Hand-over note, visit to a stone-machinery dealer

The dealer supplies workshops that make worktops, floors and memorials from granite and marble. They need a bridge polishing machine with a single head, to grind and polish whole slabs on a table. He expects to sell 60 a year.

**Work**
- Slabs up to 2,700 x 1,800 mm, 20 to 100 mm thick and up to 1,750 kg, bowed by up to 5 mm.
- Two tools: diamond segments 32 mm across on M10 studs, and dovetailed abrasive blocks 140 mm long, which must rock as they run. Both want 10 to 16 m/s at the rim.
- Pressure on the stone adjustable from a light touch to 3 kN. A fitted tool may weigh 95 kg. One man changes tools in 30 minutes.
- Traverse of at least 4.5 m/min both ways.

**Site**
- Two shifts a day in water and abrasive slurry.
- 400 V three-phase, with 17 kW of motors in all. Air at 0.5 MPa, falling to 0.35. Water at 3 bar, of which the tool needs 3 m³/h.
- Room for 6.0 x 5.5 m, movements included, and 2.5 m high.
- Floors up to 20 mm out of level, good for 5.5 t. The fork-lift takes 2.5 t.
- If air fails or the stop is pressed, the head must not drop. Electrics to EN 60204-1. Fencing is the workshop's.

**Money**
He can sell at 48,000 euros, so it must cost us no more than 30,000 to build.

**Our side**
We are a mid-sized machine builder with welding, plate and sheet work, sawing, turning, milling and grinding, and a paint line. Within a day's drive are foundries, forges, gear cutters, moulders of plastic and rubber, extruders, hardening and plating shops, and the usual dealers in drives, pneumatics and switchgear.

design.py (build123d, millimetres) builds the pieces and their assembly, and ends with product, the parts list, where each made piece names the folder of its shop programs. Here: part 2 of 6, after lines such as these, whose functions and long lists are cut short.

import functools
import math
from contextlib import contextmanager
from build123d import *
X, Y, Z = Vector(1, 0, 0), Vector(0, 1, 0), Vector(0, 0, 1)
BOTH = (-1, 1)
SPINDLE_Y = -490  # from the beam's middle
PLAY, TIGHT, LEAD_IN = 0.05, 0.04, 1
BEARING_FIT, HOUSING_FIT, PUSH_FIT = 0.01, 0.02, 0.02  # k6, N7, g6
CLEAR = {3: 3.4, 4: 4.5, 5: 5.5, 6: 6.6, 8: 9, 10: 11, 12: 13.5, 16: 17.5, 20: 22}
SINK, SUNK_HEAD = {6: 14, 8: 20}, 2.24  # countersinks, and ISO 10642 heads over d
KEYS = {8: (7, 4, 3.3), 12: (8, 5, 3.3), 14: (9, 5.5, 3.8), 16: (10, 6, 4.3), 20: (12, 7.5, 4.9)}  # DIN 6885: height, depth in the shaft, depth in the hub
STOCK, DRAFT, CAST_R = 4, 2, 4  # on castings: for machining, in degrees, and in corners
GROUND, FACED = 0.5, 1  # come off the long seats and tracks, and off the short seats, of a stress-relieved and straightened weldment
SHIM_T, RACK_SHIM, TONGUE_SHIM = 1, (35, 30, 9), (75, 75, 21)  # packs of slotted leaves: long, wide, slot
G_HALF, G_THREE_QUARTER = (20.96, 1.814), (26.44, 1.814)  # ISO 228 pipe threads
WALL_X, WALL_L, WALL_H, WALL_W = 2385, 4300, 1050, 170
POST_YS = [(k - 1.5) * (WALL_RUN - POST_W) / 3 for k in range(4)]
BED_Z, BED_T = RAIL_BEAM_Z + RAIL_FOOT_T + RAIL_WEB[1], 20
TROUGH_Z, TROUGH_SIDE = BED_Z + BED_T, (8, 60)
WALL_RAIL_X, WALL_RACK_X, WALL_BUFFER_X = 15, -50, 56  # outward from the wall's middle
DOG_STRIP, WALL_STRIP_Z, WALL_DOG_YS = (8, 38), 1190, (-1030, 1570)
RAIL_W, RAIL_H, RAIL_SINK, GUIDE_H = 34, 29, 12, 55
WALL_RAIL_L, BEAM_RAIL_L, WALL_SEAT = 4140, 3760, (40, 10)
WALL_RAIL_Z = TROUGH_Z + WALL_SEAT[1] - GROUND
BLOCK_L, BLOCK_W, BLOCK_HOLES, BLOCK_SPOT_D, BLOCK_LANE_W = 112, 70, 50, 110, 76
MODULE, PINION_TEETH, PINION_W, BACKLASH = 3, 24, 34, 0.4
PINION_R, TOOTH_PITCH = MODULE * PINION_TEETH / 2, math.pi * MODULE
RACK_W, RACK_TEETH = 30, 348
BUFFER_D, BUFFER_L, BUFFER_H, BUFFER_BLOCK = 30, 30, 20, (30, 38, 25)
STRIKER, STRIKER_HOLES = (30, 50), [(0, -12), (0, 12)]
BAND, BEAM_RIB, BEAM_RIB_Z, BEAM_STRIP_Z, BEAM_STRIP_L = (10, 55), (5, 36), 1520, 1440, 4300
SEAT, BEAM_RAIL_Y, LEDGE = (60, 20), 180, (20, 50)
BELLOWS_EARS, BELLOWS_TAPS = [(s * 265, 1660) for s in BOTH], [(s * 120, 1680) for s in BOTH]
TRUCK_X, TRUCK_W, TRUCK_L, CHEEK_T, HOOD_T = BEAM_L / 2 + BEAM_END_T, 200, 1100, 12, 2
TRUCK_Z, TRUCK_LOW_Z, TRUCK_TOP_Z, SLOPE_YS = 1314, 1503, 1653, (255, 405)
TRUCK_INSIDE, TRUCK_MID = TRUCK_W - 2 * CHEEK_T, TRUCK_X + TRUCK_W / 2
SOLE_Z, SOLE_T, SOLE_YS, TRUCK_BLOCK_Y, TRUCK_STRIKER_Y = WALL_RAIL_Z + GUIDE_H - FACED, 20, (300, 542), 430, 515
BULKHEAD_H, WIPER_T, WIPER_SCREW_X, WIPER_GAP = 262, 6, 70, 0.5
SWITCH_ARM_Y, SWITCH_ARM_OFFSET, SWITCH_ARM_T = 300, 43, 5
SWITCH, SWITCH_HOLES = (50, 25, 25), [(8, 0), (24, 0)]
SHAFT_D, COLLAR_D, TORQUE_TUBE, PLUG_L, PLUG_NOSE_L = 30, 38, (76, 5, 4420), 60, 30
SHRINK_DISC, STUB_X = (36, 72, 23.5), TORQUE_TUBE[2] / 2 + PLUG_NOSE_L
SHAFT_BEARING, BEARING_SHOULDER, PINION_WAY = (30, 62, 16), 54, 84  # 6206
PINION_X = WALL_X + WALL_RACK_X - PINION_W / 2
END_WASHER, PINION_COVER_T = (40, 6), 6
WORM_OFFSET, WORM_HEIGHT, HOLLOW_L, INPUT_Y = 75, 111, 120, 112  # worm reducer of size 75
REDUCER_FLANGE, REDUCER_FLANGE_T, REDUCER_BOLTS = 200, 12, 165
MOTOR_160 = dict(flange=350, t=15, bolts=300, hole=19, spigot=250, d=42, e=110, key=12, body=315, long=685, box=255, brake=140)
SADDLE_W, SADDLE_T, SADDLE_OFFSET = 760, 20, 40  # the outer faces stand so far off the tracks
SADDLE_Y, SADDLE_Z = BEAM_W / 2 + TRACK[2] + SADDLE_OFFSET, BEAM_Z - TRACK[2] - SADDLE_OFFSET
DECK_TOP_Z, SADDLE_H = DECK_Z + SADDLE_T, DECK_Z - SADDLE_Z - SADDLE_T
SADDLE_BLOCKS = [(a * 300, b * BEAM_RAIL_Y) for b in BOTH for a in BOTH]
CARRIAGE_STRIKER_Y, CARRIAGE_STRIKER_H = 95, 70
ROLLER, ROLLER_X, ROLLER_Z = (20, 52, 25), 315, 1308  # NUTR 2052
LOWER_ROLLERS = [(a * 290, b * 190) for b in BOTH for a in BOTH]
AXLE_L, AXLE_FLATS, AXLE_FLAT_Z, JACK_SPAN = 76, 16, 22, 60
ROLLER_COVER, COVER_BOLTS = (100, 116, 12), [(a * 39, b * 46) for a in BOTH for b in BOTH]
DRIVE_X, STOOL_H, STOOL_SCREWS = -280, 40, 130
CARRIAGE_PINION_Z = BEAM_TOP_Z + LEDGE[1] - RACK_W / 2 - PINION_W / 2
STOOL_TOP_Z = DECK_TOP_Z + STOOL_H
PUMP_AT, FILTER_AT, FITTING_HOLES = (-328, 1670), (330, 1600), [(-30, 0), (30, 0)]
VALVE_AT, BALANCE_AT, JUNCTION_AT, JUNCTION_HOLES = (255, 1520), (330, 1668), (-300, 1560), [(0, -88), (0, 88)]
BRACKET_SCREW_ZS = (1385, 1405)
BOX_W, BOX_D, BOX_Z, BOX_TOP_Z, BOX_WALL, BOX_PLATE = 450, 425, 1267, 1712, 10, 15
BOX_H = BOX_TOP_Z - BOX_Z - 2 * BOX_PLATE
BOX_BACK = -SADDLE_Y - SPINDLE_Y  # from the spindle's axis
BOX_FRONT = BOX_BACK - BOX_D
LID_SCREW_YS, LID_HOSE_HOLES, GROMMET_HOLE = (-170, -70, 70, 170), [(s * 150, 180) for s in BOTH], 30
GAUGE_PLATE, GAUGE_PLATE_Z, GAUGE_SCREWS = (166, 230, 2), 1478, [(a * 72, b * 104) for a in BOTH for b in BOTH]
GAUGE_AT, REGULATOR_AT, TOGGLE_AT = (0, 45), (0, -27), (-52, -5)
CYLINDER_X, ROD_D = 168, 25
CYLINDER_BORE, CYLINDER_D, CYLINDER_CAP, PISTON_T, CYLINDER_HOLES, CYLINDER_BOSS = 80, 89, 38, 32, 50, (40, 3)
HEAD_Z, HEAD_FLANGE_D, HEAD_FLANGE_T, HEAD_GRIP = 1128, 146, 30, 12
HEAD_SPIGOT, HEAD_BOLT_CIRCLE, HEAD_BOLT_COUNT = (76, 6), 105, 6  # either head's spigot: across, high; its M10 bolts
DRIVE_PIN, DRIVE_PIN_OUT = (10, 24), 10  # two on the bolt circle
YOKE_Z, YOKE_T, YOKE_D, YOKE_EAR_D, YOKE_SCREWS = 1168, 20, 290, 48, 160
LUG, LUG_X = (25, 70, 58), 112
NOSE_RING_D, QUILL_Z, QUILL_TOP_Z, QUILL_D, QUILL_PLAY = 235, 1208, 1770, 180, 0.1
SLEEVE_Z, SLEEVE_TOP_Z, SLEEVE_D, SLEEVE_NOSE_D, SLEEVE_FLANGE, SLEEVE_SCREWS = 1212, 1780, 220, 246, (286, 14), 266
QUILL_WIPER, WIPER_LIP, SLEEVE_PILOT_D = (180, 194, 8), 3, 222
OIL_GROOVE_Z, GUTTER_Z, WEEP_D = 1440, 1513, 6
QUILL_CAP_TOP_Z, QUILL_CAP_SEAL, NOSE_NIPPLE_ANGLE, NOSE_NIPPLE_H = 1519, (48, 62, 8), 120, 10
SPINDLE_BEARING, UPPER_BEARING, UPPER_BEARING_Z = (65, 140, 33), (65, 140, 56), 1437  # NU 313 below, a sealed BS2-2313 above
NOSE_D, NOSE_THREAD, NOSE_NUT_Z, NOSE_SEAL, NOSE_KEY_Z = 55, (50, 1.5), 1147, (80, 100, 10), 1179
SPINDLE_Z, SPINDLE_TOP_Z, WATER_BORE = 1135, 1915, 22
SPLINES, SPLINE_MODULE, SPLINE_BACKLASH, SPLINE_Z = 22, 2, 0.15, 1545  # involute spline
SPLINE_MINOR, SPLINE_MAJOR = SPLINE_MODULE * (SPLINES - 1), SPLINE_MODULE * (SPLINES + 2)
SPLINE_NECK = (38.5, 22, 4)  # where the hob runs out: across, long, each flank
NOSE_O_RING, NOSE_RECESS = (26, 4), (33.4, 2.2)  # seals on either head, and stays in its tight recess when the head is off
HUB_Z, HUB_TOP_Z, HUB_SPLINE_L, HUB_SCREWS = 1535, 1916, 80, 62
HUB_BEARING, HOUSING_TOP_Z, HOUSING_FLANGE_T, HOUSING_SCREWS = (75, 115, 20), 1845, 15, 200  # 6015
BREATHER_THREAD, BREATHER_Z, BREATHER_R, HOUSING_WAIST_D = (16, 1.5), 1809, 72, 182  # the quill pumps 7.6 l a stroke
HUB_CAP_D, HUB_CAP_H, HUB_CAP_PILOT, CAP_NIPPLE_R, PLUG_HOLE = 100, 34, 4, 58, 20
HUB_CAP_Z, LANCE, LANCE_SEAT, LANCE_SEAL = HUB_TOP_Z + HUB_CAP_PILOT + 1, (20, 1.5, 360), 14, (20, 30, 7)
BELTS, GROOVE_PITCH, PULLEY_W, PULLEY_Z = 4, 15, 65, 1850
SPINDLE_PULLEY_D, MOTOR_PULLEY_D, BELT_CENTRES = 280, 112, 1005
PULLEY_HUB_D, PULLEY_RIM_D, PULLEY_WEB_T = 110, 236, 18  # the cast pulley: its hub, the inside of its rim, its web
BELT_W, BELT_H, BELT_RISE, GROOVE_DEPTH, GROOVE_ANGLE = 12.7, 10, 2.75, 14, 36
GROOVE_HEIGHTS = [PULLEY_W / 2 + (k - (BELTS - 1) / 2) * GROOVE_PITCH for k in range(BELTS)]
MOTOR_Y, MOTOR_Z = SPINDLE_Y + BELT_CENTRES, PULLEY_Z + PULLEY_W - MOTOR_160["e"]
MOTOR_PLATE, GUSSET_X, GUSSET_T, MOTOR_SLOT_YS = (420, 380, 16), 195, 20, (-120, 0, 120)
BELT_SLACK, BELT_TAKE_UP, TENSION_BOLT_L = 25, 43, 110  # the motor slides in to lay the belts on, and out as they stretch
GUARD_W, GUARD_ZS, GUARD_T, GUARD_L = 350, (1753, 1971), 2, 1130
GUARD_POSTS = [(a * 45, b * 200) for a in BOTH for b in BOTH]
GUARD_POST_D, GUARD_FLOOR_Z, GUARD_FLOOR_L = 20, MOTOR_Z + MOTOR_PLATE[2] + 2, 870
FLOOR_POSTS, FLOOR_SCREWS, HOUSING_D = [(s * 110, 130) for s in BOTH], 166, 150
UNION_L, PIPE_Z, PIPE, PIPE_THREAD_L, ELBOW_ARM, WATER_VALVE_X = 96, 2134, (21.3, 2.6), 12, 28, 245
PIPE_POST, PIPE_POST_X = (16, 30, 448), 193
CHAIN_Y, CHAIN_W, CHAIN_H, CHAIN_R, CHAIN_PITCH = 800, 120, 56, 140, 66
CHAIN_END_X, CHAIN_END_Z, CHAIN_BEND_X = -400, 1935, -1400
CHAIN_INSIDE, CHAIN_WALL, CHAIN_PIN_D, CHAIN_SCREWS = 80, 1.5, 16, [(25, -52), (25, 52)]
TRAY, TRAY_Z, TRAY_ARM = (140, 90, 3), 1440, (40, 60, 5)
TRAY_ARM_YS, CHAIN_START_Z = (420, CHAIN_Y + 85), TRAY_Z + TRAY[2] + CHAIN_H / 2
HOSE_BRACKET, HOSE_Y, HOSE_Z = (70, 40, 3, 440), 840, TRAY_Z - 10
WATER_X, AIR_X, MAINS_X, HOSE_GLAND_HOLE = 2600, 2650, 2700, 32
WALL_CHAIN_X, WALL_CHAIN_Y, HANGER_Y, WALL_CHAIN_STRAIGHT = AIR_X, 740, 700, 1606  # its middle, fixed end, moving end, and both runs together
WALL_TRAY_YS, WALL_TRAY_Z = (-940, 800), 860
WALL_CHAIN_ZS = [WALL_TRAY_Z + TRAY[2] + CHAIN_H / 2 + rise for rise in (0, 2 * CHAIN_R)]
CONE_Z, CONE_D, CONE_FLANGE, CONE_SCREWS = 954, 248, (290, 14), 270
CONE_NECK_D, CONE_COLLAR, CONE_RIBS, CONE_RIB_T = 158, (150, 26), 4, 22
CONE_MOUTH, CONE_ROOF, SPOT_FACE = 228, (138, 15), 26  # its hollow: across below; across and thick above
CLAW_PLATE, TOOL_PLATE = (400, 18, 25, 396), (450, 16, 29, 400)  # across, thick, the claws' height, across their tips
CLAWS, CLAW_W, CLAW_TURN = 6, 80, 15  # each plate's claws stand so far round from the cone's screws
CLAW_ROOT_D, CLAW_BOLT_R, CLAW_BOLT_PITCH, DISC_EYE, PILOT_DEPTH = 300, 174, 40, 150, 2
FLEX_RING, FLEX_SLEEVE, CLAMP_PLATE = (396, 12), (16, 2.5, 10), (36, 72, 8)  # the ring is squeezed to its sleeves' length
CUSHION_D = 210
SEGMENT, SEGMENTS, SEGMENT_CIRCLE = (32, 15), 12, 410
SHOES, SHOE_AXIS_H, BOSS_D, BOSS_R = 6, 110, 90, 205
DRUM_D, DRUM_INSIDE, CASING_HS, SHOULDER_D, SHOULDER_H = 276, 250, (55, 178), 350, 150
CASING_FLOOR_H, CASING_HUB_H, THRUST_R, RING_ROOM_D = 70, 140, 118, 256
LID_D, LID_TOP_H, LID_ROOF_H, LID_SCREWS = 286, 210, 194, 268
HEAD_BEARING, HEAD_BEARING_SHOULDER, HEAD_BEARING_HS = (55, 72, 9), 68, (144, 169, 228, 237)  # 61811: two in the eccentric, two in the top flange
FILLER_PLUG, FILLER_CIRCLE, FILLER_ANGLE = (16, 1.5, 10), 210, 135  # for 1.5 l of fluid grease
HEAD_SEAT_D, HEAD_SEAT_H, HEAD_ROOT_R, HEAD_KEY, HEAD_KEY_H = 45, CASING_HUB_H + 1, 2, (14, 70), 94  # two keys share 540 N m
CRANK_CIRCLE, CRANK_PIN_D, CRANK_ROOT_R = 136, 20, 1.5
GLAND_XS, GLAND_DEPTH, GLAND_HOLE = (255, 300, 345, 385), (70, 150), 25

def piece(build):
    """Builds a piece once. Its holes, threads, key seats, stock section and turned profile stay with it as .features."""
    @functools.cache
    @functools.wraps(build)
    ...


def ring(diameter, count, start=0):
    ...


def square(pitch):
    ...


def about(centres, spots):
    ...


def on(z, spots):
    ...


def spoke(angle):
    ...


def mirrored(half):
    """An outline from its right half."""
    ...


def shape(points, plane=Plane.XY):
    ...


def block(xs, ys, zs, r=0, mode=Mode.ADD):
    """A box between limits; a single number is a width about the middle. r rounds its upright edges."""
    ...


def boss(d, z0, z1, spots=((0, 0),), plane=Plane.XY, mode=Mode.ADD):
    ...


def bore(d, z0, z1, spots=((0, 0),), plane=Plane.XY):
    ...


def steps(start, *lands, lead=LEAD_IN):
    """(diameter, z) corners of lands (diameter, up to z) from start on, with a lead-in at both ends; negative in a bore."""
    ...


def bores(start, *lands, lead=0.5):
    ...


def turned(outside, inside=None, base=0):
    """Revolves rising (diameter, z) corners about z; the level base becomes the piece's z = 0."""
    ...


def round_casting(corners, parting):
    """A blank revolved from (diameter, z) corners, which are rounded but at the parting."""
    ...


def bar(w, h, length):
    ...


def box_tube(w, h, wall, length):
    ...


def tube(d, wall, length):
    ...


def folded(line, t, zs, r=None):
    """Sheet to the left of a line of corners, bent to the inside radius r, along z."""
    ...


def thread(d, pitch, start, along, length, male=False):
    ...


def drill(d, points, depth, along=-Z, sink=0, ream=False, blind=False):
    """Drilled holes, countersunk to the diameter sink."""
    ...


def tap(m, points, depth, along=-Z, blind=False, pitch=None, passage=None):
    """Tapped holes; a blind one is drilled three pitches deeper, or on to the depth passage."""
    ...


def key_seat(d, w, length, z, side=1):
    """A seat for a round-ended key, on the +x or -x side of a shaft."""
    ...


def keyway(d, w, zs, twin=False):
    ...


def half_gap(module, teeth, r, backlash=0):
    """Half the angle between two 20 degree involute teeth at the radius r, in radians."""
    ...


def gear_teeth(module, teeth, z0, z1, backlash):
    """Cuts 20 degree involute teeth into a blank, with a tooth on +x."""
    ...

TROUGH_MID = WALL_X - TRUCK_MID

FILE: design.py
@piece
def make_truck_wiper():
    """Sweeps the trough's rims, the rail, the rack's tips and the floor between them toward the drains."""
    rim, rack, floor, seat, rail = (z + WIPER_GAP - SOLE_Z - SOLE_T / 2
                                    for z in (BED_Z + TROUGH_SIDE[1], TROUGH_Z + SHIM_T + RACK_W + 1, TROUGH_Z, WALL_RAIL_Z, WALL_RAIL_Z + RAIL_H))
    around = lambda x, w: (TROUGH_MID + x - w / 2 - WIPER_GAP, TROUGH_MID + x + w / 2 + WIPER_GAP)
    inner = TROUGH_MID - WALL_W / 2 + TROUGH_SIDE[0] + 2 * WIPER_GAP
    with BuildPart() as wiper:
        block(TRUCK_INSIDE - 1, (rim, SOLE_T / 2), (0, WIPER_T))
        block((inner, around(WALL_BUFFER_X, BUFFER_D)[0]), (floor, rim), (0, WIPER_T))
        block((inner, around(WALL_RACK_X, RACK_W + 1)[1]), (floor, rack), (0, WIPER_T), mode=Mode.SUBTRACT)
        block(around(WALL_RAIL_X, RAIL_W), (floor, rail), (0, WIPER_T), mode=Mode.SUBTRACT)
        block(around(WALL_RAIL_X, WALL_SEAT[0] + 12), (floor, seat), (0, WIPER_T), mode=Mode.SUBTRACT)
        bore(CLEAR[5], 0, WIPER_T, [(s * WIPER_SCREW_X, 0) for s in BOTH])
    return wiper.part


def striker(high):
    with BuildPart() as lug:
        bar(*STRIKER, high)
        tap(8, on(high / 2, STRIKER_HOLES), 14, blind=True)
    return lug.part


TRUCK_STRIKER_H = SOLE_Z - TROUGH_Z - 8


@piece
def make_truck_striker():
    return striker(TRUCK_STRIKER_H)


@piece
def make_carriage_striker():
    return striker(CARRIAGE_STRIKER_H)


@piece
def make_switch_arm():
    """Hangs a proximity switch in front of the wall's dogs; its origin is at the switch's upper end."""
    t, top = SWITCH_ARM_T, TRUCK_Z - WALL_STRIP_Z + 25
    with BuildPart() as arm:
        folded([(0, -40), (0, top - 60), (SWITCH_ARM_OFFSET, top - 60), (SWITCH_ARM_OFFSET, top)], t, 50)
        tap(4, [(0, -x, 0) for x, _ in SWITCH_HOLES], t, -X)
    return arm.part


@piece
def make_tray_arm():
    with BuildPart() as arm:
        box_tube(*TRAY_ARM, TRAY_ARM_YS[1] - TRAY_ARM_YS[0])
        tap(5, [(0, TRAY_ARM[1] / 2, CHAIN_Y - sum(TRAY_ARM_YS) / 2 + y) for _, y in CHAIN_SCREWS], TRAY_ARM[2], -Y)
    return arm.part


TRAY_SCREWS = [(s * (TRUCK_X - TRAY_ARM[0] / 2), y) for s in BOTH for _, y in CHAIN_SCREWS]


def chain_tray(run, arm_screws, chain_end):
    """A length of cold-rolled channel; its corners are drawn sharp"""
    w, h, t = TRAY
    piece.features["section"] = {"type": "channel", "w": w, "h": h, "wall": t}
    with BuildPart() as tray:
        block(w, (0, h), run)
        block(w - 2 * t, (t, h), run, mode=Mode.SUBTRACT)
        drill(CLEAR[5], [(y, t, x) for x, y in arm_screws], t, -Y)
        drill(CLEAR[6], [(y, t, chain_end + x) for x, y in CHAIN_SCREWS], t, -Y)
    return tray.part


@piece
def make_chain_tray():
    return chain_tray(2 * TRUCK_X, TRAY_SCREWS, CHAIN_END_X)


WALL_TRAY_SCREWS, WALL_ARM_L = [(y, x) for y in POST_YS[1:3] for _, x in CHAIN_SCREWS], WALL_CHAIN_X - WALL_X


@piece
def make_wall_tray():
    return chain_tray(WALL_TRAY_YS, WALL_TRAY_SCREWS, WALL_CHAIN_Y)


@piece
def make_wall_tray_arm():
    with BuildPart() as arm:
        box_tube(*TRAY_ARM, WALL_ARM_L)
        tap(5, [(0, TRAY_ARM[1] / 2, (WALL_ARM_L - WALL_W) / 2 + x) for _, x in CHAIN_SCREWS], TRAY_ARM[2], -Y)
    return arm.part


@piece
def make_chain_hanger():
    """Carries the wall chain's moving end under the hose bracket; its origin lies under that end."""
    t, back, high = 6, -CHAIN_W / 2 - 20, HOSE_Z - HOSE_BRACKET[1] - WALL_CHAIN_ZS[1] + CHAIN_H / 2
    with BuildPart() as hanger:
        folded([(CHAIN_W / 2 + 5, 0), (back, 0), (back, high), (back - 50, high)], t, (HANGER_Y - HOSE_Y - HOSE_BRACKET[0] / 2 - 8, 15))
        tap(6, [(x, 0, -y) for y, x in CHAIN_SCREWS], t, -Y)
    return hanger.part


@piece
def make_hose_bracket():
    w, h, t, long = HOSE_BRACKET
    with BuildPart() as bracket:
        folded(mirrored([(w / 2, -h), (w / 2, 0)]), t, (0, long))
        for x, d in ((WATER_X, HOSE_GLAND_HOLE), (AIR_X, GLAND_HOLE), (MAINS_X, GLAND_HOLE)):
            bore(d + 0.5, 0, t, [(0, x - TRUCK_X)], Plane.XZ)
    return bracket.part


# ---- Travel drives

@piece
def make_torque_tube():
    with BuildPart() as shaft:
        tube(*TORQUE_TUBE)
    return shaft.part


PINION_KEY_L, REDUCER_KEY_L = 28, 50
SEAT_D, SLIP_D = SHAFT_D + BEARING_FIT, SHAFT_D - PUSH_FIT
REDUCER_X = TRUCK_X + TRUCK_W + WORM_HEIGHT


def stub_shaft(end):
    """An end of the cross shaft, out to x = end; its origin is where its collar meets the plug."""
    turned(steps(STUB_X - PLUG_NOSE_L - PLUG_L, (SEAT_D, STUB_X), (COLLAR_D, TRUCK_X - SHAFT_BEARING[2]), (SEAT_D, TRUCK_X), (SLIP_D, end - 1)), base=STUB_X)
    key_seat(SHAFT_D, 8, PINION_KEY_L, PINION_X + PINION_W / 2 - STUB_X)
    tap(10, [(0, 0, end - 1 - STUB_X)], 22, blind=True)


@piece
def make_idle_stub():
    with BuildPart() as stub:
        stub_shaft(PINION_X + PINION_W)
    return stub.part


@piece
def make_driven_stub():
    with BuildPart() as stub:
        stub_shaft(REDUCER_X + HOLLOW_L / 2)
        key_seat(SHAFT_D, 8, REDUCER_KEY_L, REDUCER_X - STUB_X)
    return stub.part


@piece
def make_carriage_shaft():
    low, middle = CARRIAGE_PINION_Z, STOOL_TOP_Z + WORM_HEIGHT
    top = middle + HOLLOW_L / 2 - 1
    with BuildPart() as shaft:
        turned(steps(low + 1, (SLIP_D, low + PINION_W), (COLLAR_D, STOOL_TOP_Z - SHAFT_BEARING[2]), (SEAT_D, STOOL_TOP_Z), (SLIP_D, top)), base=low)
        key_seat(SHAFT_D, 8, PINION_KEY_L, PINION_W / 2)
        key_seat(SHAFT_D, 8, REDUCER_KEY_L, middle - low)
        tap(10, [(0, 0, top - low)], 22, blind=True)
        tap(10, [(0, 0, 1)], 22, Z, blind=True)
    return shaft.part


@piece
def make_pinion():
    with BuildPart() as pinion:
        turned(steps(0, (2 * (PINION_R + MODULE), PINION_W)), bores(0, (SHAFT_D, PINION_W)))
        gear_teeth(MODULE, PINION_TEETH, 0, PINION_W, BACKLASH)
        keyway(SHAFT_D, 8, (0, PINION_W))
    return pinion.part


def spacer(inside, outside, length):
    with BuildPart() as sleeve:
        turned(steps(0, (outside, length), lead=0.5), bores(0, (inside + 0.2, length)))
    return sleeve.part


@piece
def make_shaft_plug():
    """Both plugs are reamed in line after welding. A shrink disc on the nose locks the stub at any angle, which brings the two pinions into step."""
    d, wall, _ = TORQUE_TUBE
    with BuildPart() as plug:
        turned(steps(-PLUG_L, (d - 2 * wall - 0.4, 0), (SHRINK_DISC[0], PLUG_NOSE_L), lead=0.5), bores(-PLUG_L, (SHAFT_D, PLUG_NOSE_L), lead=0))
        drill(SHAFT_D, [(0, 0, PLUG_NOSE_L)], PLUG_L + PLUG_NOSE_L, sink=SHAFT_D + 1, ream=True)
    return plug.part


@piece
def make_pinion_spacer():
    return spacer(SHAFT_D, COLLAR_D, PINION_X - TRUCK_X)


@piece
def make_truck_spacer():
    with BuildPart() as sleeve:
        tube(COLLAR_D, 3.5, REDUCER_X - HOLLOW_L / 2 - PINION_X - PINION_W)
    return sleeve.part


@piece
def make_stool_spacer():
    return spacer(SHAFT_D, COLLAR_D, WORM_HEIGHT - HOLLOW_L / 2)


@piece
def make_end_washer():
    with BuildPart() as washer:
        boss(END_WASHER[0], 0, END_WASHER[1])
        bore(CLEAR[10], 0, END_WASHER[1])
    return washer.part


@piece
def make_reducer_stool():
    _, seat_d, seat_w = SHAFT_BEARING
    with BuildPart() as stool:
        turned(steps(-5, (PINION_WAY - 0.6, 0), (REDUCER_FLANGE, STOOL_H)), bores(-5, (BEARING_SHOULDER, STOOL_H - seat_w), (seat_d - HOUSING_FIT, STOOL_H)))
        tap(10, on(STOOL_H, ring(REDUCER_BOLTS, 4, 45)), 18, blind=True)
        drill(CLEAR[8], on(STOOL_H, ring(STOOL_SCREWS, 4)), STOOL_H, sink=SINK[8])
    return stool.part


# ---- Carriage

def roller_windows(spots):
    """A window for each roller, a slot that guides its axle, and the threads for its cover."""
    for x, y in spots:
        block((x - ROLLER[1] / 2 - 2, x + ROLLER[1] / 2 + 2), (y - ROLLER[2] / 2 - 1, y + ROLLER[2] / 2 + 1), (0, SADDLE_T), mode=Mode.SUBTRACT)
        block((x - ROLLER[0] / 2 - 0.25, x + ROLLER[0] / 2 + 0.25), (y - AXLE_L / 2 - 0.5, y + AXLE_L / 2 + 0.5), (0, SADDLE_T), mode=Mode.SUBTRACT)
    tap(8, on(SADDLE_T, about(spots, COVER_BOLTS)), SADDLE_T)


SADDLE_WALL_Z = SADDLE_Z + SADDLE_T


def saddle_wall():
    block(SADDLE_W, (0, SADDLE_H), (0, SADDLE_T))
    roller_windows([(s * ROLLER_X, ROLLER_Z - SADDLE_WALL_Z) for s in BOTH])
    for s in BOTH:  # for the switch brackets and the bellows
        tap(5, [(s * SADDLE_W / 2, z - SADDLE_WALL_Z, SADDLE_T / 2) for z in (*BRACKET_SCREW_ZS, BELLOWS_EARS[0][1])], 11, -s * X, blind=True)


def saddle_taps(x, z, spots):
    tap(5, on(SADDLE_T, about([(x, z - SADDLE_WALL_Z)], spots)), 11, blind=True)


@piece
def make_saddle_front():
    with BuildPart() as plate:
        saddle_wall()
        saddle_taps(*PUMP_AT, FITTING_HOLES)
    return plate.part


@piece
def make_saddle_back():
    with BuildPart() as plate:
        saddle_wall()
        for (x, z), holes in ((FILTER_AT, FITTING_HOLES), (BALANCE_AT, FITTING_HOLES), (VALVE_AT, FITTING_HOLES), (JUNCTION_AT, JUNCTION_HOLES)):
            saddle_taps(-x, z, holes)
    return plate.part


@piece
def make_saddle_bottom():
    with BuildPart() as plate:
        block(SADDLE_W, 2 * SADDLE_Y, (0, SADDLE_T))
        roller_windows(LOWER_ROLLERS)
    return plate.part


DECK_STRIKER_SCREWS = [(y, CARRIAGE_STRIKER_Y) for _, y in STRIKER_HOLES]


@piece
def make_saddle_deck():
    """The lanes for its blocks are faced in one set-up, through the ends of the welded saddle."""
    with BuildPart() as plate:
        block(SADDLE_W, 2 * SADDLE_Y, (0, SADDLE_T))
        for s in BOTH:
            block(SADDLE_W, (s * BEAM_RAIL_Y - BLOCK_LANE_W / 2, s * BEAM_RAIL_Y + BLOCK_LANE_W / 2), (0, FACED), mode=Mode.SUBTRACT)
        bore(PINION_WAY, 0, SADDLE_T, [(DRIVE_X, 0)])
        drill(CLEAR[8], on(SADDLE_T, about(SADDLE_BLOCKS, square(BLOCK_HOLES)) + DECK_STRIKER_SCREWS), SADDLE_T)
        drill(6, on(SADDLE_T, SADDLE_BLOCKS), SADDLE_T)  # for the oil lines
        tap(8, on(SADDLE_T, about([(DRIVE_X, 0)], ring(STOOL_SCREWS, 4))), SADDLE_T)
    return plate.part


@piece
def make_roller_axle():
    d = ROLLER[0] + BEARING_FIT
    with BuildPart() as axle:
        turned(steps(-AXLE_L / 2, (d, AXLE_L / 2)))
        for s in BOTH:  # flats for the jack screws
            block((AXLE_FLATS / 2, d), d, (s * AXLE_FLAT_Z, s * AXLE_L), mode=Mode.SUBTRACT)
    return axle.part


JACK_SCREWS = [(0, s * JACK_SPAN / 2) for s in BOTH]


@piece
def make_roller_cover():
    w, h, t = ROLLER_COVER
    with BuildPart() as cover:
        block(w, h, (0, t), 3)
        block(ROLLER[1], 40, (0, t), 2, Mode.SUBTRACT)
        drill(CLEAR[8], on(t, COVER_BOLTS), t)
        tap(8, on(t, JACK_SCREWS), t)
    return cover.part


SWITCH_SEAT_Z = BEAM_STRIP_Z - SWITCH[2] / 2


@piece
def make_switch_bracket():
    t = SWITCH_ARM_T
    with BuildPart() as bracket:
        folded([(SWITCH[0] + 6, 0), (0, 0), (0, -52)], t, SADDLE_T)
        bore(CLEAR[5], 0, t, [(z - SWITCH_SEAT_Z, 0) for z in BRACKET_SCREW_ZS], Plane.YZ)
        tap(4, [(x + 8, 0, 0) for x, _ in SWITCH_HOLES], t, -Y)
    return bracket.part


@piece
def make_motor_gusset():
    """Its origin is on the saddle's back, level with the motor's flange. The horn takes the belt's tension screw."""
    reach, horn = MOTOR_Y - SADDLE_Y + MOTOR_PLATE[1] / 2 + 10, 25
    with BuildPart() as gusset:
        extrude(shape([(0, -400), (60, -400), (170, -110), (reach, -70), (reach, 0), (horn, 0), (horn, 25), (0, 25)]), GUSSET_T)
        tap(10, [(MOTOR_Y - SADDLE_Y + y, 0, GUSSET_T / 2) for y in MOTOR_SLOT_YS], 22, -Y, blind=True)
        tap(10, [(0, MOTOR_PLATE[2] / 2, GUSSET_T / 2)], horn, X)
    return gusset.part


MOTOR_SLOTS = [(s * GUSSET_X, y) for s in BOTH for y in MOTOR_SLOT_YS]


@piece
def make_motor_plate():
    w, long, t = MOTOR_PLATE
    with BuildPart() as plate:
        block(w + 10, long, (0, t), 10)
        bore(MOTOR_160["spigot"] + 0.5, 0, t)  # IEC 160 B5 flange
        tap(16, on(t, ring(MOTOR_160["bolts"], 4, 45)), t)
        with BuildSketch():
            with Locations(*about(MOTOR_SLOTS, [(0, (BELT_SLACK - BELT_TAKE_UP) / 2)])):
                SlotCenterToCenter(BELT_SLACK + BELT_TAKE_UP, 12, rotation=90)
        extrude(amount=t, mode=Mode.SUBTRACT)
    return plate.part


CHAIN_ARM_X, CHAIN_ARM_Z = -GUSSET_X - GUSSET_T / 2, CHAIN_END_Z - CHAIN_H / 2


@piece
def make_chain_arm():
    """Carries the drag chain's moving end; its origin is on the gusset's face, under the chain's middle."""
    t, reach, drop = 6, CHAIN_END_X - CHAIN_ARM_X, MOTOR_Z - 15 - CHAIN_ARM_Z
    with BuildPart() as arm:
        folded([(0, drop - 55), (0, drop), (-50, drop), (-50, 0), (reach, 0)], t, (-CHAIN_W / 2 - 10, 190))
        tap(6, [(reach + x, 0, y) for x, y in CHAIN_SCREWS], t, -Y)
    return arm.part


# ---- Spindle box, guard and water pipe

@piece
def make_box_floor():
    """The sleeve's seat and pilot are cut on the welded saddle, square to the lanes of its blocks."""
    with BuildPart() as floor:
        block(BOX_W, (BOX_FRONT, BOX_BACK), (0, BOX_PLATE))
        bore(SLEEVE_PILOT_D, 0, BOX_PLATE)
        bore(SLEEVE_FLANGE[0] + 4, 0, FACED)
        bore(ROD_D + 10, 0, BOX_PLATE, [(s * CYLINDER_X, 0) for s in BOTH])
        tap(8, on(BOX_PLATE, ring(SLEEVE_SCREWS, 6, 30)), BOX_PLATE)
        drill(CLEAR[8], [(s * CYLINDER_X, y, BOX_PLATE) for s in BOTH for y in (-162, 146)], BOX_PLATE)  # drains
    return floor.part


@piece
def make_box_side():
    with BuildPart() as side:
        block((BOX_FRONT + BOX_WALL, BOX_BACK), (0, BOX_H), (0, BOX_WALL))
        tap(6, [(y, BOX_H, BOX_WALL / 2) for y in LID_SCREW_YS], 13, -Y, blind=True)
    return side.part


@piece
def make_box_front():
    low = BOX_Z + BOX_PLATE - GAUGE_PLATE_Z
    with BuildPart() as front:
        block(BOX_W, (low, low + BOX_H), (0, BOX_WALL))
        block(GAUGE_PLATE[0] - 36, GAUGE_PLATE[1] - 50, (0, BOX_WALL), 10, Mode.SUBTRACT)
        tap(5, on(BOX_WALL, GAUGE_SCREWS), BOX_WALL)
    return front.part


BOX_LID_SCREWS = [(s * (BOX_W - BOX_WALL) / 2, y) for s in BOTH for y in LID_SCREW_YS]
CYLINDER_SCREWS = about([(s * CYLINDER_X, 0) for s in BOTH], square(CYLINDER_HOLES))


@piece
def make_box_lid():
    with BuildPart() as lid:
        block(BOX_W + 6, (BOX_FRONT, BOX_BACK - 1), (0, BOX_PLATE))
        bore(SLEEVE_D + 2 * PLAY, 0, BOX_PLATE)  # steadies the sleeve against the belts' pull
        bore(GROMMET_HOLE, 0, BOX_PLATE, LID_HOSE_HOLES)
        drill(CLEAR[6], on(BOX_PLATE, BOX_LID_SCREWS), BOX_PLATE)
        drill(CLEAR[10], on(BOX_PLATE, CYLINDER_SCREWS), BOX_PLATE)
    return lid.part


@piece
def make_gauge_plate():
    w, h, t = GAUGE_PLATE
    with BuildPart() as plate:
        block(w, h, (0, t), 2)
        bore(CLEAR[5], 0, t, GAUGE_SCREWS)
        for d, spot in ((52.5, GAUGE_AT), (30.5, REGULATOR_AT), (12.5, TOGGLE_AT)):
            bore(d, 0, t, [spot])
    return plate.part


def deck_post(top_z, m):
    high = top_z - DECK_TOP_Z
    piece.features["section"] = {"type": "round", "d": GUARD_POST_D}
    with BuildPart() as post:
        boss(GUARD_POST_D, 0, high)
        tap(m, [(0, 0, high)], 2 * m, blind=True)
    return post.part


@piece
def make_guard_post():
    return deck_post(GUARD_ZS[1], 8)


@piece
def make_floor_post():
    return deck_post(GUARD_FLOOR_Z, 6)


def guard_outline(inset, long=GUARD_L):
    r = GUARD_W / 2 - inset
    with BuildSketch() as sketch:
        with BuildLine():
            ThreePointArc((-r, 0), (0, -r), (r, 0))
            Polyline((r, 0), (r, long), (-r, long), (-r, 0))
        make_face()
    return sketch.sketch


GUARD_H, GUARD_STEP = GUARD_ZS[1] - GUARD_ZS[0], GUARD_FLOOR_Z + GUARD_T - GUARD_ZS[0]


@piece
def make_guard_skirt():
    with BuildPart() as skirt:
        extrude(guard_outline(0), GUARD_H)
        extrude(guard_outline(GUARD_T), GUARD_H, mode=Mode.SUBTRACT)
        block(2 * GUARD_W, (SADDLE_Y - SPINDLE_Y, GUARD_L), (0, GUARD_STEP), mode=Mode.SUBTRACT)  # over the motor plate
    return skirt.part


@piece
def make_guard_top():
    with BuildPart() as top:
        extrude(guard_outline(0), GUARD_T)
        bore(66, 0, GUARD_T)  # it lifts off over the elbow
        bore(PLUG_HOLE, 0, GUARD_T, [(0, -CAP_NIPPLE_R)])  # a grease gun's way to the splines' nipple
        bore(CLEAR[8], 0, GUARD_T, about([(0, -SPINDLE_Y)], GUARD_POSTS))
    return top.part


GUARD_FLOOR_SCREWS = ring(FLOOR_SCREWS, 4, 45) + about([(0, -SPINDLE_Y)], FLOOR_POSTS)


@piece
def make_guard_floor():
    """Shuts the guard under the belts, as far as the motor plate"""
    with BuildPart() as floor:
        extrude(guard_outline(2 * GUARD_T, GUARD_FLOOR_L), GUARD_T)
        bore(HOUSING_D + 1, 0, GUARD_T)
        bore(GUARD_POST_D + 4, 0, GUARD_T, about([(0, -SPINDLE_Y)], GUARD_POSTS))
        bore(CLEAR[6], 0, GUARD_T, GUARD_FLOOR_SCREWS)
        with BuildSketch():  # vents
            with Locations((0, -SPINDLE_Y)), GridLocations(1, 20, 1, 14):
                SlotOverall(90, 5)
        extrude(amount=GUARD_T, mode=Mode.SUBTRACT)
    return floor.part


@piece
def make_guard_back():
    with BuildPart() as back:
        block(GUARD_W - 2 * GUARD_T, (0, GUARD_H - GUARD_STEP), (0, GUARD_T))
    return back.part


@piece
def make_pipe_post():
    t, w, high = PIPE_POST
    with BuildPart() as post:
        bar(t, w, high)
        drill(22, [(t / 2, 0, PIPE_Z - BOX_TOP_Z - high / 2)], t, -X)
    return post.part


def nipple(length):
    """Half-inch pipe with a G1/2 thread at each end."""
    (d, wall), (major, pitch), run = PIPE, G_HALF, PIPE_THREAD_L + 4
    with BuildPart() as pipe:
        ends = steps(0, (major, length))
        turned([*ends[:2], (major, run), (d, run + 2), (d, length - run - 2), (major, length - run), *ends[2:]], bores(0, (d - 2 * wall, length), lead=0))
        thread(major, pitch, (0, 0, 0), Z, run - 2, male=True)
        thread(major, pitch, (0, 0, length), -Z, run - 2, male=True)
    return pipe.part


UNION_Z = HUB_CAP_Z + HUB_CAP_H
RISER_Z, PIPE_START = UNION_Z + UNION_L - PIPE_THREAD_L, ELBOW_ARM - PIPE_THREAD_L


@piece
def make_water_riser():
    return nipple(PIPE_Z - PIPE_START - RISER_Z)


@piece
def make_water_pipe():
    return nipple(WATER_VALVE_X + PIPE_THREAD_L - PIPE_START)


# ---- Quill and spindle

# Water that passes the lance's seal gathers round the quill's cap. With the head raised it runs out through quill and sleeve, and drips from the box's drains.
WEEP_Z = GUTTER_Z + WEEP_D / 2 + 0.5


@piece
def make_quill_sleeve():
    (flange_d, flange_t), (_, groove_d, groove_w), wall = SLEEVE_FLANGE, QUILL_WIPER, (SLEEVE_D - QUILL_D) / 2
    with BuildPart() as sleeve:
        turned(steps(SLEEVE_Z, (SLEEVE_NOSE_D, BOX_Z - flange_t), (flange_d, BOX_Z + FACED), (SLEEVE_PILOT_D - 2 * PLAY, BOX_Z + BOX_PLATE), (SLEEVE_D, SLEEVE_TOP_Z)),
               bores(SLEEVE_Z, (groove_d - 2 * WIPER_LIP, SLEEVE_Z + WIPER_LIP), (groove_d, SLEEVE_Z + WIPER_LIP + groove_w),
                     (QUILL_D, OIL_GROOVE_Z - 4), (QUILL_D + 4, OIL_GROOVE_Z + 4), (QUILL_D, SLEEVE_TOP_Z), lead=LEAD_IN), SLEEVE_Z)
        drill(CLEAR[8], on(BOX_Z - flange_t - SLEEVE_Z, ring(SLEEVE_SCREWS, 6, 30)), flange_t + FACED, Z)
        tap(8, on(SLEEVE_TOP_Z - SLEEVE_Z, ring(HOUSING_SCREWS, 6)), 18, blind=True)
        tap(6, [(0, SLEEVE_D / 2, OIL_GROOVE_Z - SLEEVE_Z)], 9, -Y, blind=True, passage=wall)
        drill(2 * WEEP_D, [(0, -SLEEVE_D / 2, WEEP_Z - SLEEVE_Z)], wall + 1, Y)
    return sleeve.part


CIRCLIP_Z, CIRCLIP = UPPER_BEARING_Z + UPPER_BEARING[2], (144, 4, 9)  # DIN 472, 140 x 4: groove, thick, wide
LANCE_CLIP_Z, LANCE_CLIP = SPINDLE_TOP_Z - 4, (31.4, 1.2, 2.6)  # DIN 472, 30 x 1.2


@piece
def make_quill():
    seat, wide = SPINDLE_BEARING[1] - HOUSING_FIT, SPINDLE_BEARING[2]
    with BuildPart() as quill:
        turned(steps(QUILL_Z, (QUILL_D - QUILL_PLAY, QUILL_TOP_Z)),
               bores(QUILL_Z, (seat, QUILL_Z + wide), (130, UPPER_BEARING_Z), (seat, CIRCLIP_Z), (CIRCLIP[0], CIRCLIP_Z + CIRCLIP[1] + 0.15),
                     (seat, GUTTER_Z), (158, QUILL_TOP_Z), lead=LEAD_IN), QUILL_Z)
        tap(8, on(0, ring(YOKE_SCREWS, 6, 30)), 18, Z, blind=True)
        drill(WEEP_D, [(0, -QUILL_D / 2, WEEP_Z - QUILL_Z)], 12, Y, sink=WEEP_D + 1.5)
    return quill.part

QUILL_CAP_Z = CIRCLIP_Z + CIRCLIP[1]


@piece
def make_quill_cap():
    """Pressed in over the upper bearing; its seal runs on the spindle below the splines."""
    shaft, seat, wide = QUILL_CAP_SEAL
    with BuildPart() as cap:
        turned(steps(QUILL_CAP_Z, (UPPER_BEARING[1] + TIGHT, QUILL_CAP_TOP_Z)),
               bores(QUILL_CAP_Z, (96, QUILL_CAP_TOP_Z - wide - 2), (shaft + 4, QUILL_CAP_TOP_Z - wide), (seat, QUILL_CAP_TOP_Z)), QUILL_CAP_Z)
    return cap.part


@piece
def make_nose_ring():
    high, out, port = QUILL_Z - YOKE_Z - YOKE_T, spoke(NOSE_NIPPLE_ANGLE), 58
    with BuildPart() as nose:
        turned(steps(0, (NOSE_RING_D, high)), bores(0, (NOSE_SEAL[1], NOSE_SEAL[2]), (NOSE_SEAL[0] + 4, high - 3), (126, high)))
        drill(CLEAR[8], on(high, ring(YOKE_SCREWS, 6, 30)), high)
        tap(6, [out * NOSE_RING_D / 2 + Z * NOSE_NIPPLE_H], 8, -out, blind=True, passage=NOSE_RING_D / 2 - port + 3)  # grease rises under the rollers
        drill(4, [out * port + Z * (high - 3)], high - 3 - NOSE_NIPPLE_H, blind=True)
    return nose.part


@piece
def make_yoke():
    ears, big, small = [(s * CYLINDER_X, 0) for s in BOTH], YOKE_D / 2, YOKE_EAR_D / 2
    cos = (big - small) / CYLINDER_X
    sin = math.sqrt(1 - cos ** 2)
    with BuildPart() as yoke:
        with BuildSketch():
            with BuildLine():
                ThreePointArc((-big * cos, big * sin), (0, big), (big * cos, big * sin))
                ThreePointArc((-big * cos, -big * sin), (0, -big), (big * cos, -big * sin))
                for s in BOTH:
                    x = s * (CYLINDER_X + small * cos)
                    ThreePointArc((x, small * sin), (s * (CYLINDER_X + small), 0), (x, -small * sin))
                    for side in BOTH:
                        Line((s * big * cos, side * big * sin), (x, side * small * sin))
            make_face()
        extrude(amount=YOKE_T, dir=Z)
        bore(NOSE_SEAL[0] + 8, 0, YOKE_T)
        drill(CLEAR[16], on(YOKE_T, ears), YOKE_T)
        drill(CLEAR[8], on(YOKE_T, ring(YOKE_SCREWS, 6, 30)), YOKE_T)
    return yoke.part


LUG_RECESS = (30, 42, 3)


@piece
def make_reaction_lug():
    """Holds the shoe head's top flange still."""
    t, w, high = LUG
    with BuildPart() as lug:
        block(w, high, (0, t))
        fillet(lug.edges().filter_by(Axis.Z).group_by(Axis.Y)[0], 8)
        block(LUG_RECESS[0], LUG_RECESS[1], (t - LUG_RECESS[2], t), 7, Mode.SUBTRACT)
    return lug.part


@piece
def make_spindle():
    seat, _, wide = SPINDLE_BEARING
    (nose, pitch), nut_top, tips, (neck_d, neck_l, flank) = NOSE_THREAD, CIRCLIP_Z + 15, SPLINE_MAJOR - 0.1, SPLINE_NECK
    neck = [(tips, SPLINE_Z - neck_l), (neck_d, SPLINE_Z - neck_l + flank), (neck_d, SPLINE_Z - flank), (tips, SPLINE_Z)]
    lands = steps(SPINDLE_Z, (nose, NOSE_NUT_Z - 2), (nose - 3, NOSE_NUT_Z + 2), (NOSE_D - PUSH_FIT, QUILL_Z + 1), (seat + BEARING_FIT, QUILL_Z + wide),
                  (78, UPPER_BEARING_Z), (seat + BEARING_FIT, CIRCLIP_Z - 2), (seat - 3, CIRCLIP_Z + 2), (seat, nut_top), (tips, SPINDLE_TOP_Z))
    with BuildPart() as spindle:
        turned([*lands[:-2], *neck, *lands[-2:]],
               bores(SPINDLE_Z, (NOSE_RECESS[0], SPINDLE_Z + NOSE_RECESS[1]), (WATER_BORE, LANCE_CLIP_Z - LANCE_SEAL[2]), (LANCE_SEAL[1], LANCE_CLIP_Z),
                     (LANCE_CLIP[0], LANCE_CLIP_Z + LANCE_CLIP[1] + 0.1), (LANCE_SEAL[1], SPINDLE_TOP_Z)), SPINDLE_Z)
        thread(nose, pitch, (0, 0, 0), Z, NOSE_NUT_Z - 2 - SPINDLE_Z, male=True)
        thread(seat, 2, (0, 0, nut_top - SPINDLE_Z), -Z, 13, male=True)
        key_seat(NOSE_D, 16, 50, NOSE_KEY_Z - SPINDLE_Z)
        gear_teeth(SPLINE_MODULE, SPLINES, SPLINE_Z - flank - SPINDLE_Z, SPINDLE_TOP_Z - SPINDLE_Z, SPLINE_BACKLASH)
    return spindle.part


HEAD_BOLTS, DRIVE_PINS = ring(HEAD_BOLT_CIRCLE, HEAD_BOLT_COUNT, 180 / HEAD_BOLT_COUNT), ring(HEAD_BOLT_CIRCLE, 2)


@piece
def make_head_flange():
    """Either head is centred in its recess, clocked by two drive pins and bolted on from below."""
    with BuildPart() as flange:
        turned(steps(HEAD_Z, (HEAD_FLANGE_D, HEAD_Z + HEAD_FLANGE_T), (NOSE_SEAL[0], QUILL_Z)), bores(HEAD_Z, (HEAD_SPIGOT[0], NOSE_NUT_Z), (NOSE_D, QUILL_Z)), HEAD_Z)
        keyway(NOSE_D, 16, (NOSE_NUT_Z - HEAD_Z, QUILL_Z - HEAD_Z))
        drill(DRIVE_PIN[0] - HOUSING_FIT, on(0, DRIVE_PINS), HEAD_FLANGE_T, Z, ream=True)
        tap(10, on(0, HEAD_BOLTS), HEAD_FLANGE_T, Z)
    return flange.part


def head_holes(face, thick):
    """A head's holes for the bolts and the drive pins."""
    drill(CLEAR[10], on(face, HEAD_BOLTS), HEAD_GRIP)
    drill(DRIVE_PIN[0] + 0.2, on(face, DRIVE_PINS), thick, sink=DRIVE_PIN[0] + 2)


def spline_bore():
    """Corners of the hub's broached section."""
    radii = [SPLINE_MINOR / 2 + k / 4 * (SPLINE_MAJOR + 0.6 - SPLINE_MINOR) / 2 for k in range(5)]
    flank = [(r, 180 / SPLINES - math.degrees(half_gap(SPLINE_MODULE, SPLINES, r))) for r in radii]
    groove = [(r, -angle) for r, angle in flank] + flank[::-1]
    return [tuple(spoke(360 * (k + 0.5) / SPLINES + angle) * r)[:2] for k in range(SPLINES) for r, angle in groove]


HUB_KEY, HUB_KEY_Z = (20, 56), PULLEY_Z + PULLEY_W / 2


@piece
def make_splined_hub():
    seat = HUB_BEARING[0]
    with BuildPart() as hub:
        turned(steps(HUB_Z, (seat, SLEEVE_TOP_Z - 10), (seat + 9, SLEEVE_TOP_Z), (seat + BEARING_FIT, HOUSING_TOP_Z), (seat - PUSH_FIT, HUB_TOP_Z)),
               bores(HUB_Z, (SPLINE_MINOR - 1, HUB_Z + HUB_SPLINE_L), (SPLINE_MAJOR + 2, HUB_TOP_Z), lead=0), HUB_Z)
        extrude(shape(spline_bore()), HUB_SPLINE_L, mode=Mode.SUBTRACT)
        key_seat(seat, *HUB_KEY, HUB_KEY_Z - HUB_Z)
        tap(6, on(HUB_TOP_Z - HUB_Z, ring(HUB_SCREWS, 4, 45)), 13, blind=True)
    return hub.part


@piece
def make_hub_housing():
    seat, wide, port = HUB_BEARING[1] - HOUSING_FIT, HUB_BEARING[2], BREATHER_Z - SLEEVE_TOP_Z
    with BuildPart() as housing:
        turned(steps(SLEEVE_TOP_Z - 5, (QUILL_D - PLAY, SLEEVE_TOP_Z), (SLEEVE_D, SLEEVE_TOP_Z + HOUSING_FLANGE_T), (HOUSING_WAIST_D, GUARD_FLOOR_Z), (HOUSING_D, HOUSING_TOP_Z)),
               bores(SLEEVE_TOP_Z - 5, (seat, SLEEVE_TOP_Z + wide), (HUB_BEARING[1] - 9, HOUSING_TOP_Z - wide), (seat, HOUSING_TOP_Z)), SLEEVE_TOP_Z)
        drill(CLEAR[8], on(HOUSING_FLANGE_T, ring(HOUSING_SCREWS, 6)), HOUSING_FLANGE_T)
        tap(6, on(GUARD_FLOOR_Z - SLEEVE_TOP_Z, ring(FLOOR_SCREWS, 4, 45)), 12, blind=True)
        drill(16, [(0, BREATHER_R, -5)], port + 7, Z, blind=True)
        with Locations((0, BREATHER_R, port + 2)):
            Cone(8, 0, 4.8, align=(Align.CENTER, Align.CENTER, Align.MIN), mode=Mode.SUBTRACT)  # the drill's point
        tap(BREATHER_THREAD[0], [(0, HOUSING_WAIST_D / 2, port)], 11, -Y, blind=True, pitch=BREATHER_THREAD[1], passage=HOUSING_WAIST_D / 2 - BREATHER_R)
    return housing.part


@piece
def make_hub_spacer():
    return spacer(HUB_BEARING[0], HUB_BEARING[0] + 9, HOUSING_TOP_Z - SLEEVE_TOP_Z - 2 * HUB_BEARING[2])


def pulley_rim(pitch_d):
    """Corners of a rim with SPA grooves (ISO 4183)."""
    out = pitch_d + 2 * BELT_RISE
    root_w = BELT_W - 2 * GROOVE_DEPTH * math.tan(math.radians(GROOVE_ANGLE / 2))
    corners = []
    for z in GROOVE_HEIGHTS:
        corners += [(out, z - BELT_W / 2), (out - 2 * GROOVE_DEPTH, z - root_w / 2), (out - 2 * GROOVE_DEPTH, z + root_w / 2), (out, z + BELT_W / 2)]
    ends = steps(0, (out, PULLEY_W), lead=0.5)
    return ends[:2] + corners + ends[2:]


PULLEY_HUB_HS = (HOUSING_TOP_Z - PULLEY_Z, HUB_CAP_Z - PULLEY_Z)


def pulley_casting():
    """Hub, web and rim as cast, parted in the middle of the web."""
    (low, high), middle, out, eye = PULLEY_HUB_HS, PULLEY_W / 2, SPINDLE_PULLEY_D + 2 * (BELT_RISE + STOCK), HUB_BEARING[0] - 2 * STOCK
    side = lambda hub, web, rim: [(eye, hub), (PULLEY_HUB_D, hub), (PULLEY_HUB_D + 4, web), (PULLEY_RIM_D - 3, web), (PULLEY_RIM_D, rim), (out, rim)]
    under, over = side(low - STOCK, middle - PULLEY_WEB_T / 2, -STOCK), side(high + STOCK, middle + PULLEY_WEB_T / 2, PULLEY_W + STOCK)
    return round_casting([(eye - 4, middle), *under, (out + 2, middle), *over[::-1]], middle)


@piece
def make_spindle_pulley():
    seat, (low, high), web_d = HUB_BEARING[0], PULLEY_HUB_HS, (PULLEY_HUB_D + PULLEY_RIM_D) / 2
    with BuildPart() as pulley:
        turned([(seat + 15, low), (seat + 15, 0), *pulley_rim(SPINDLE_PULLEY_D), (web_d, PULLEY_W), (web_d, high)], bores(low, (seat, high)))
        add(pulley_casting(), mode=Mode.INTERSECT)
        keyway(seat, HUB_KEY[0], (low, high))
    return pulley.part


PULLEY_BOSS = (76, 18)


@piece
def make_motor_pulley():
    d, (boss_d, boss_h) = MOTOR_160["d"], PULLEY_BOSS
    with BuildPart() as pulley:
        turned([(boss_d, -boss_h), (boss_d, 0), *pulley_rim(MOTOR_PULLEY_D)], bores(-boss_h, (d, PULLEY_W)))
        keyway(d, MOTOR_160["key"], (-boss_h, PULLEY_W))
        tap(8, [(boss_d / 2, 0, -boss_h / 2)], (boss_d - d) / 2 - KEYS[12][2], -X)
    return pulley.part


@piece
def make_hub_cap():
    """Its pilot centres the lance and the union in the pulley's bore."""
    major, pitch = G_THREE_QUARTER
    with BuildPart() as cap:
        turned(steps(-HUB_CAP_PILOT, (HUB_BEARING[0] - PLAY, 0), (HUB_CAP_D, HUB_CAP_H)), bores(-HUB_CAP_PILOT, (LANCE[0] + PLAY, LANCE_SEAT), (24.5, HUB_CAP_H), lead=0.5))
        bore(major, HUB_CAP_H - 15, HUB_CAP_H)  # G3/4 for the rotary union
        thread(major, pitch, (0, 0, HUB_CAP_H), -Z, 15)
        drill(CLEAR[6], on(HUB_CAP_H, ring(HUB_SCREWS, 4, 45)), HUB_CAP_H + HUB_CAP_PILOT)
        tap(6, [(0, -HUB_CAP_D / 2, HUB_CAP_H / 2)], 8, Y, blind=True, passage=(HUB_CAP_D - SPLINE_MINOR) / 2 + 3)  # greases the splines, with the head raised
        drill(4, [(0, -SPLINE_MINOR / 2, -HUB_CAP_PILOT)], HUB_CAP_PILOT + HUB_CAP_H / 2, Z, blind=True)
    return cap.part


@piece
def make_water_lance():
    """Telescopes in the spindle's bore, so that the union needn't lift."""
    d, wall, long = LANCE
    with BuildPart() as lance:
        turned([(d - 2, 0), (d, 4), (d, long)], bores(0, (d - 2 * wall, long), lead=0))
    return lance.part


# ---- Disc head

CONE_H = HEAD_Z - CONE_Z


def cone_profile(stock):
    (flange_d, flange_t), (roof_d, roof_t) = CONE_FLANGE, CONE_ROOF
    flange_d -= 2 * PLAY
    outside = [(flange_d + 2 * stock, -stock), (flange_d + 1.5 * stock, flange_t), (CONE_D, flange_t), (CONE_NECK_D, CONE_H - CONE_COLLAR[1])]
    return outside, [(CONE_MOUTH, 0), (roof_d, CONE_H - CONE_COLLAR[1] - 6), (roof_d - 2, CONE_H - roof_t)]


def cone_ribs():
    (flange_d, flange_t), (neck_d, neck) = CONE_FLANGE, cone_profile(0)[0][-1]
    with BuildPart() as ribs:
        with BuildSketch(Plane.XY.offset(flange_t)):
            with PolarLocations(CONE_D / 2 - 20, CONE_RIBS, 180 / CONE_RIBS):
                Rectangle(100, CONE_RIB_T)
        extrude(amount=neck - flange_t, taper=DRAFT)
        revolve(shape([(CONE_D / 2 - 4, flange_t), (flange_d / 2 - 3, flange_t), (neck_d / 2 - 1, neck), (neck_d / 2 - 3, neck)], Plane.XZ), Axis.Z, mode=Mode.INTERSECT)
    return ribs.part


def cone_casting():
    outside, inside = cone_profile(STOCK)
    top = CONE_H + HEAD_SPIGOT[1] + STOCK
    corners = [*outside, (CONE_NECK_D - 1.5, top), (0, top), (0, inside[-1][1]), *inside[::-1], (inside[0][0] + 2, -STOCK)]
    return revolve(shape([(d / 2, z) for d, z in corners], Plane.XZ), Axis.Z, mode=Mode.PRIVATE) + cone_ribs()


@piece
def make_head_cone():
    (outside, inside), (spigot_d, spigot_h) = cone_profile(0), HEAD_SPIGOT
    top = CONE_H + spigot_h
    with BuildPart() as cone:
        turned(outside + steps(outside[-1][1], (CONE_COLLAR[0], CONE_H), (spigot_d - PLAY, top - 1), lead=0) + [(spigot_d - 2, top)],
               inside + bores(inside[-1][1], (WATER_BORE, top), lead=0))
        add(cone_ribs())
        bore(SPOT_FACE, CONE_H - CONE_ROOF[1], CONE_H - HEAD_GRIP, HEAD_BOLTS)  # a socket reaches the bolts through the plates' eyes
        head_holes(CONE_H, CONE_ROOF[1])
        drill(CLEAR[8], on(0, ring(CONE_SCREWS, 6)), CONE_FLANGE[1], Z)
    return cone.part


CLAW_ANGLES = [360 * k / CLAWS for k in range(CLAWS)]
CLAMP_HOLES = [(0, s * CLAW_BOLT_PITCH / 2) for s in BOTH]
SEGMENT_SPOTS = ring(SEGMENT_CIRCLE, SEGMENTS, 180 / SEGMENTS)


def claw_bolts(turn=0):
    return [tuple(Vector(CLAW_BOLT_R, y).rotate(Axis.Z, angle + turn))[:2] for angle in CLAW_ANGLES for _, y in CLAMP_HOLES]


def claw_casting(d, t, high, tip_d):
    """A plate with its claws upward, as cast; its finished back is z = 0."""
    top = t + high + STOCK
    with BuildPart() as casting:
        boss(d + 4 * CLAW_W, -STOCK, t)
        with BuildSketch(Plane.XY.offset(t)):
            with PolarLocations(d / 2, CLAWS):
                RectangleRounded(d - CLAW_ROOT_D, CLAW_W, 2 * CAST_R)
        extrude(amount=top - t, taper=DRAFT)
        fillet([edge for wire in casting.faces().filter_by(Plane.XY).sort_by(Axis.Z)[1].inner_wires() for edge in wire.edges()], CAST_R)
        section = [(DISC_EYE, -STOCK), (d, -STOCK), (d - 1.5, t), (tip_d, top), (DISC_EYE + 4, top)]
        revolve(shape([(size / 2, z) for size, z in section], Plane.XZ), Axis.Z, mode=Mode.INTERSECT)
    return casting.part


def clawed(d, t, high, tip_d):
    """The casting with its back and its claws faced, and a seat for the cushion."""
    add(claw_casting(d, t, high, tip_d))
    for z in (-STOCK, t + high):
        bore(d + 2, z, z + STOCK)
    bore(CUSHION_D + 1, t - PILOT_DEPTH, t)


@piece
def make_claw_plate():
    _, t, high, _ = CLAW_PLATE
    with BuildPart() as plate:
        clawed(*CLAW_PLATE)
        bore(CONE_FLANGE[0], 0, PILOT_DEPTH)
        tap(8, on(PILOT_DEPTH, ring(CONE_SCREWS, 6, -CLAW_TURN)), t - PILOT_DEPTH, Z)
        drill(CLEAR[10], on(t + high, claw_bolts()), t + high)
    return plate.part


@piece
def make_tool_plate():
    _, t, high, _ = TOOL_PLATE
    with BuildPart() as plate:
        clawed(*TOOL_PLATE)
        tap(10, on(0, SEGMENT_SPOTS), t, Z)
        tap(10, on(t + high, claw_bolts()), 20, blind=True)
    return plate.part


@piece
def make_flex_ring():
    """Clamped to the upper and the lower claws in turn: it carries the torque and lets the tool tilt."""
    d, t = FLEX_RING
    with BuildPart() as flex:
        boss(d, 0, t)
        bore(CLAW_ROOT_D, 0, t)
        bore(FLEX_SLEEVE[0], 0, t, claw_bolts() + claw_bolts(180 / CLAWS))
    return flex.part


@piece
def make_flex_sleeve():
    """Takes a bolt's preload off the rubber"""
    with BuildPart() as sleeve:
        tube(*FLEX_SLEEVE)
    return sleeve.part


@piece
def make_clamp_plate():
    wide, long, t = CLAMP_PLATE
    with BuildPart() as plate:
        block(wide, long, (0, t), 6)
        bore(CLEAR[10], 0, t, CLAMP_HOLES)
    return plate.part


CLAW_GAP = CLAW_PLATE[2] + FLEX_SLEEVE[2] + TOOL_PLATE[2]


@piece
def make_cushion():
    """Passes the quill's thrust to the tool plate, and the water to its eye."""
    with BuildPart() as cushion:
        tube(CUSHION_D, (CUSHION_D - DISC_EYE) / 2, CLAW_GAP + 2 * PILOT_DEPTH)
    return cushion.part


# ---- Shoe head

SHOE_ANGLES = [360 * k / SHOES for k in range(SHOES)]
CRANK_SPOTS, DRAIN_AT, DRAIN_H, DRAIN_RING = ring(CRANK_CIRCLE, 3, 30), (0, -108), CASING_HS[0] - 8, (10, 14, 1)
DRAIN_PLUG, FILLER_SPOTS = (10, 1, 8), ring(FILLER_CIRCLE, 1, FILLER_ANGLE)
HEAD_BEARING_SEAT, BEARING_TOP_H = HEAD_BEARING[1] - HOUSING_FIT, HEAD_BEARING_HS[3] + HEAD_BEARING[2]
HUB_CHAMFER, THRUST_FACE = HEAD_ROOT_R + 0.3, (56, 20, -30)  # a thrust face: wide, its cutter, down to


def radial(angle):
    """The plane across a shoe's shaft, on the head's axis."""
    return Plane.YZ.rotated((0, 0, angle))


def casing_casting(cored=True):
    """The casing as cast; its origin lies between the shoes' shafts."""
    low, top, shoulder = (h - SHOE_AXIS_H for h in (*CASING_HS, SHOULDER_H))
    drum, r = DRUM_D / 2, BOSS_D / 2
    with BuildPart() as arm_boss:  # it flares into the drum
        with BuildSketch(Plane.XZ) as flared:
            add(shape([(0, THRUST_R), (r + 6, THRUST_R), (r + 6, drum - 10), (r, drum + 5), (r, BOSS_R + STOCK), (0, BOSS_R + STOCK)]))
            fillet(flared.vertices().sort_by_distance((r, drum + 5))[0], 40)
        revolve(axis=Axis.Z)
    with BuildPart() as casing:
        with BuildSketch(Plane.XZ) as section:
            add(shape([(0, low - STOCK), (70, low - STOCK), (72, low + 3), (drum - 2, low + 3), (drum, shoulder), (SHOULDER_D / 2, shoulder),
                       (SHOULDER_D / 2 - 1, shoulder + 14), (LID_D / 2 + 4, top - 4), (LID_D / 2 + 3, top + STOCK), (0, top + STOCK)]))
            for corner, r in (((drum - 2, low + 3), 6), ((drum, shoulder), 10), ((SHOULDER_D / 2, shoulder), 3),
                              ((SHOULDER_D / 2 - 1, shoulder + 14), 8), ((LID_D / 2 + 4, top - 4), 4)):
                fillet(section.vertices().sort_by_distance(corner)[0], r)
        revolve(axis=Axis.Z)
        add([radial(angle).location * arm_boss.part for angle in SHOE_ANGLES])
        with Locations((*DRAIN_AT, DRAIN_H - SHOE_AXIS_H - STOCK)):
            Cone(13, 14, 12 + STOCK, align=(Align.CENTER, Align.CENTER, Align.MIN))
        if cored:
            add(casing_hollow(), mode=Mode.SUBTRACT)
    return casing.part
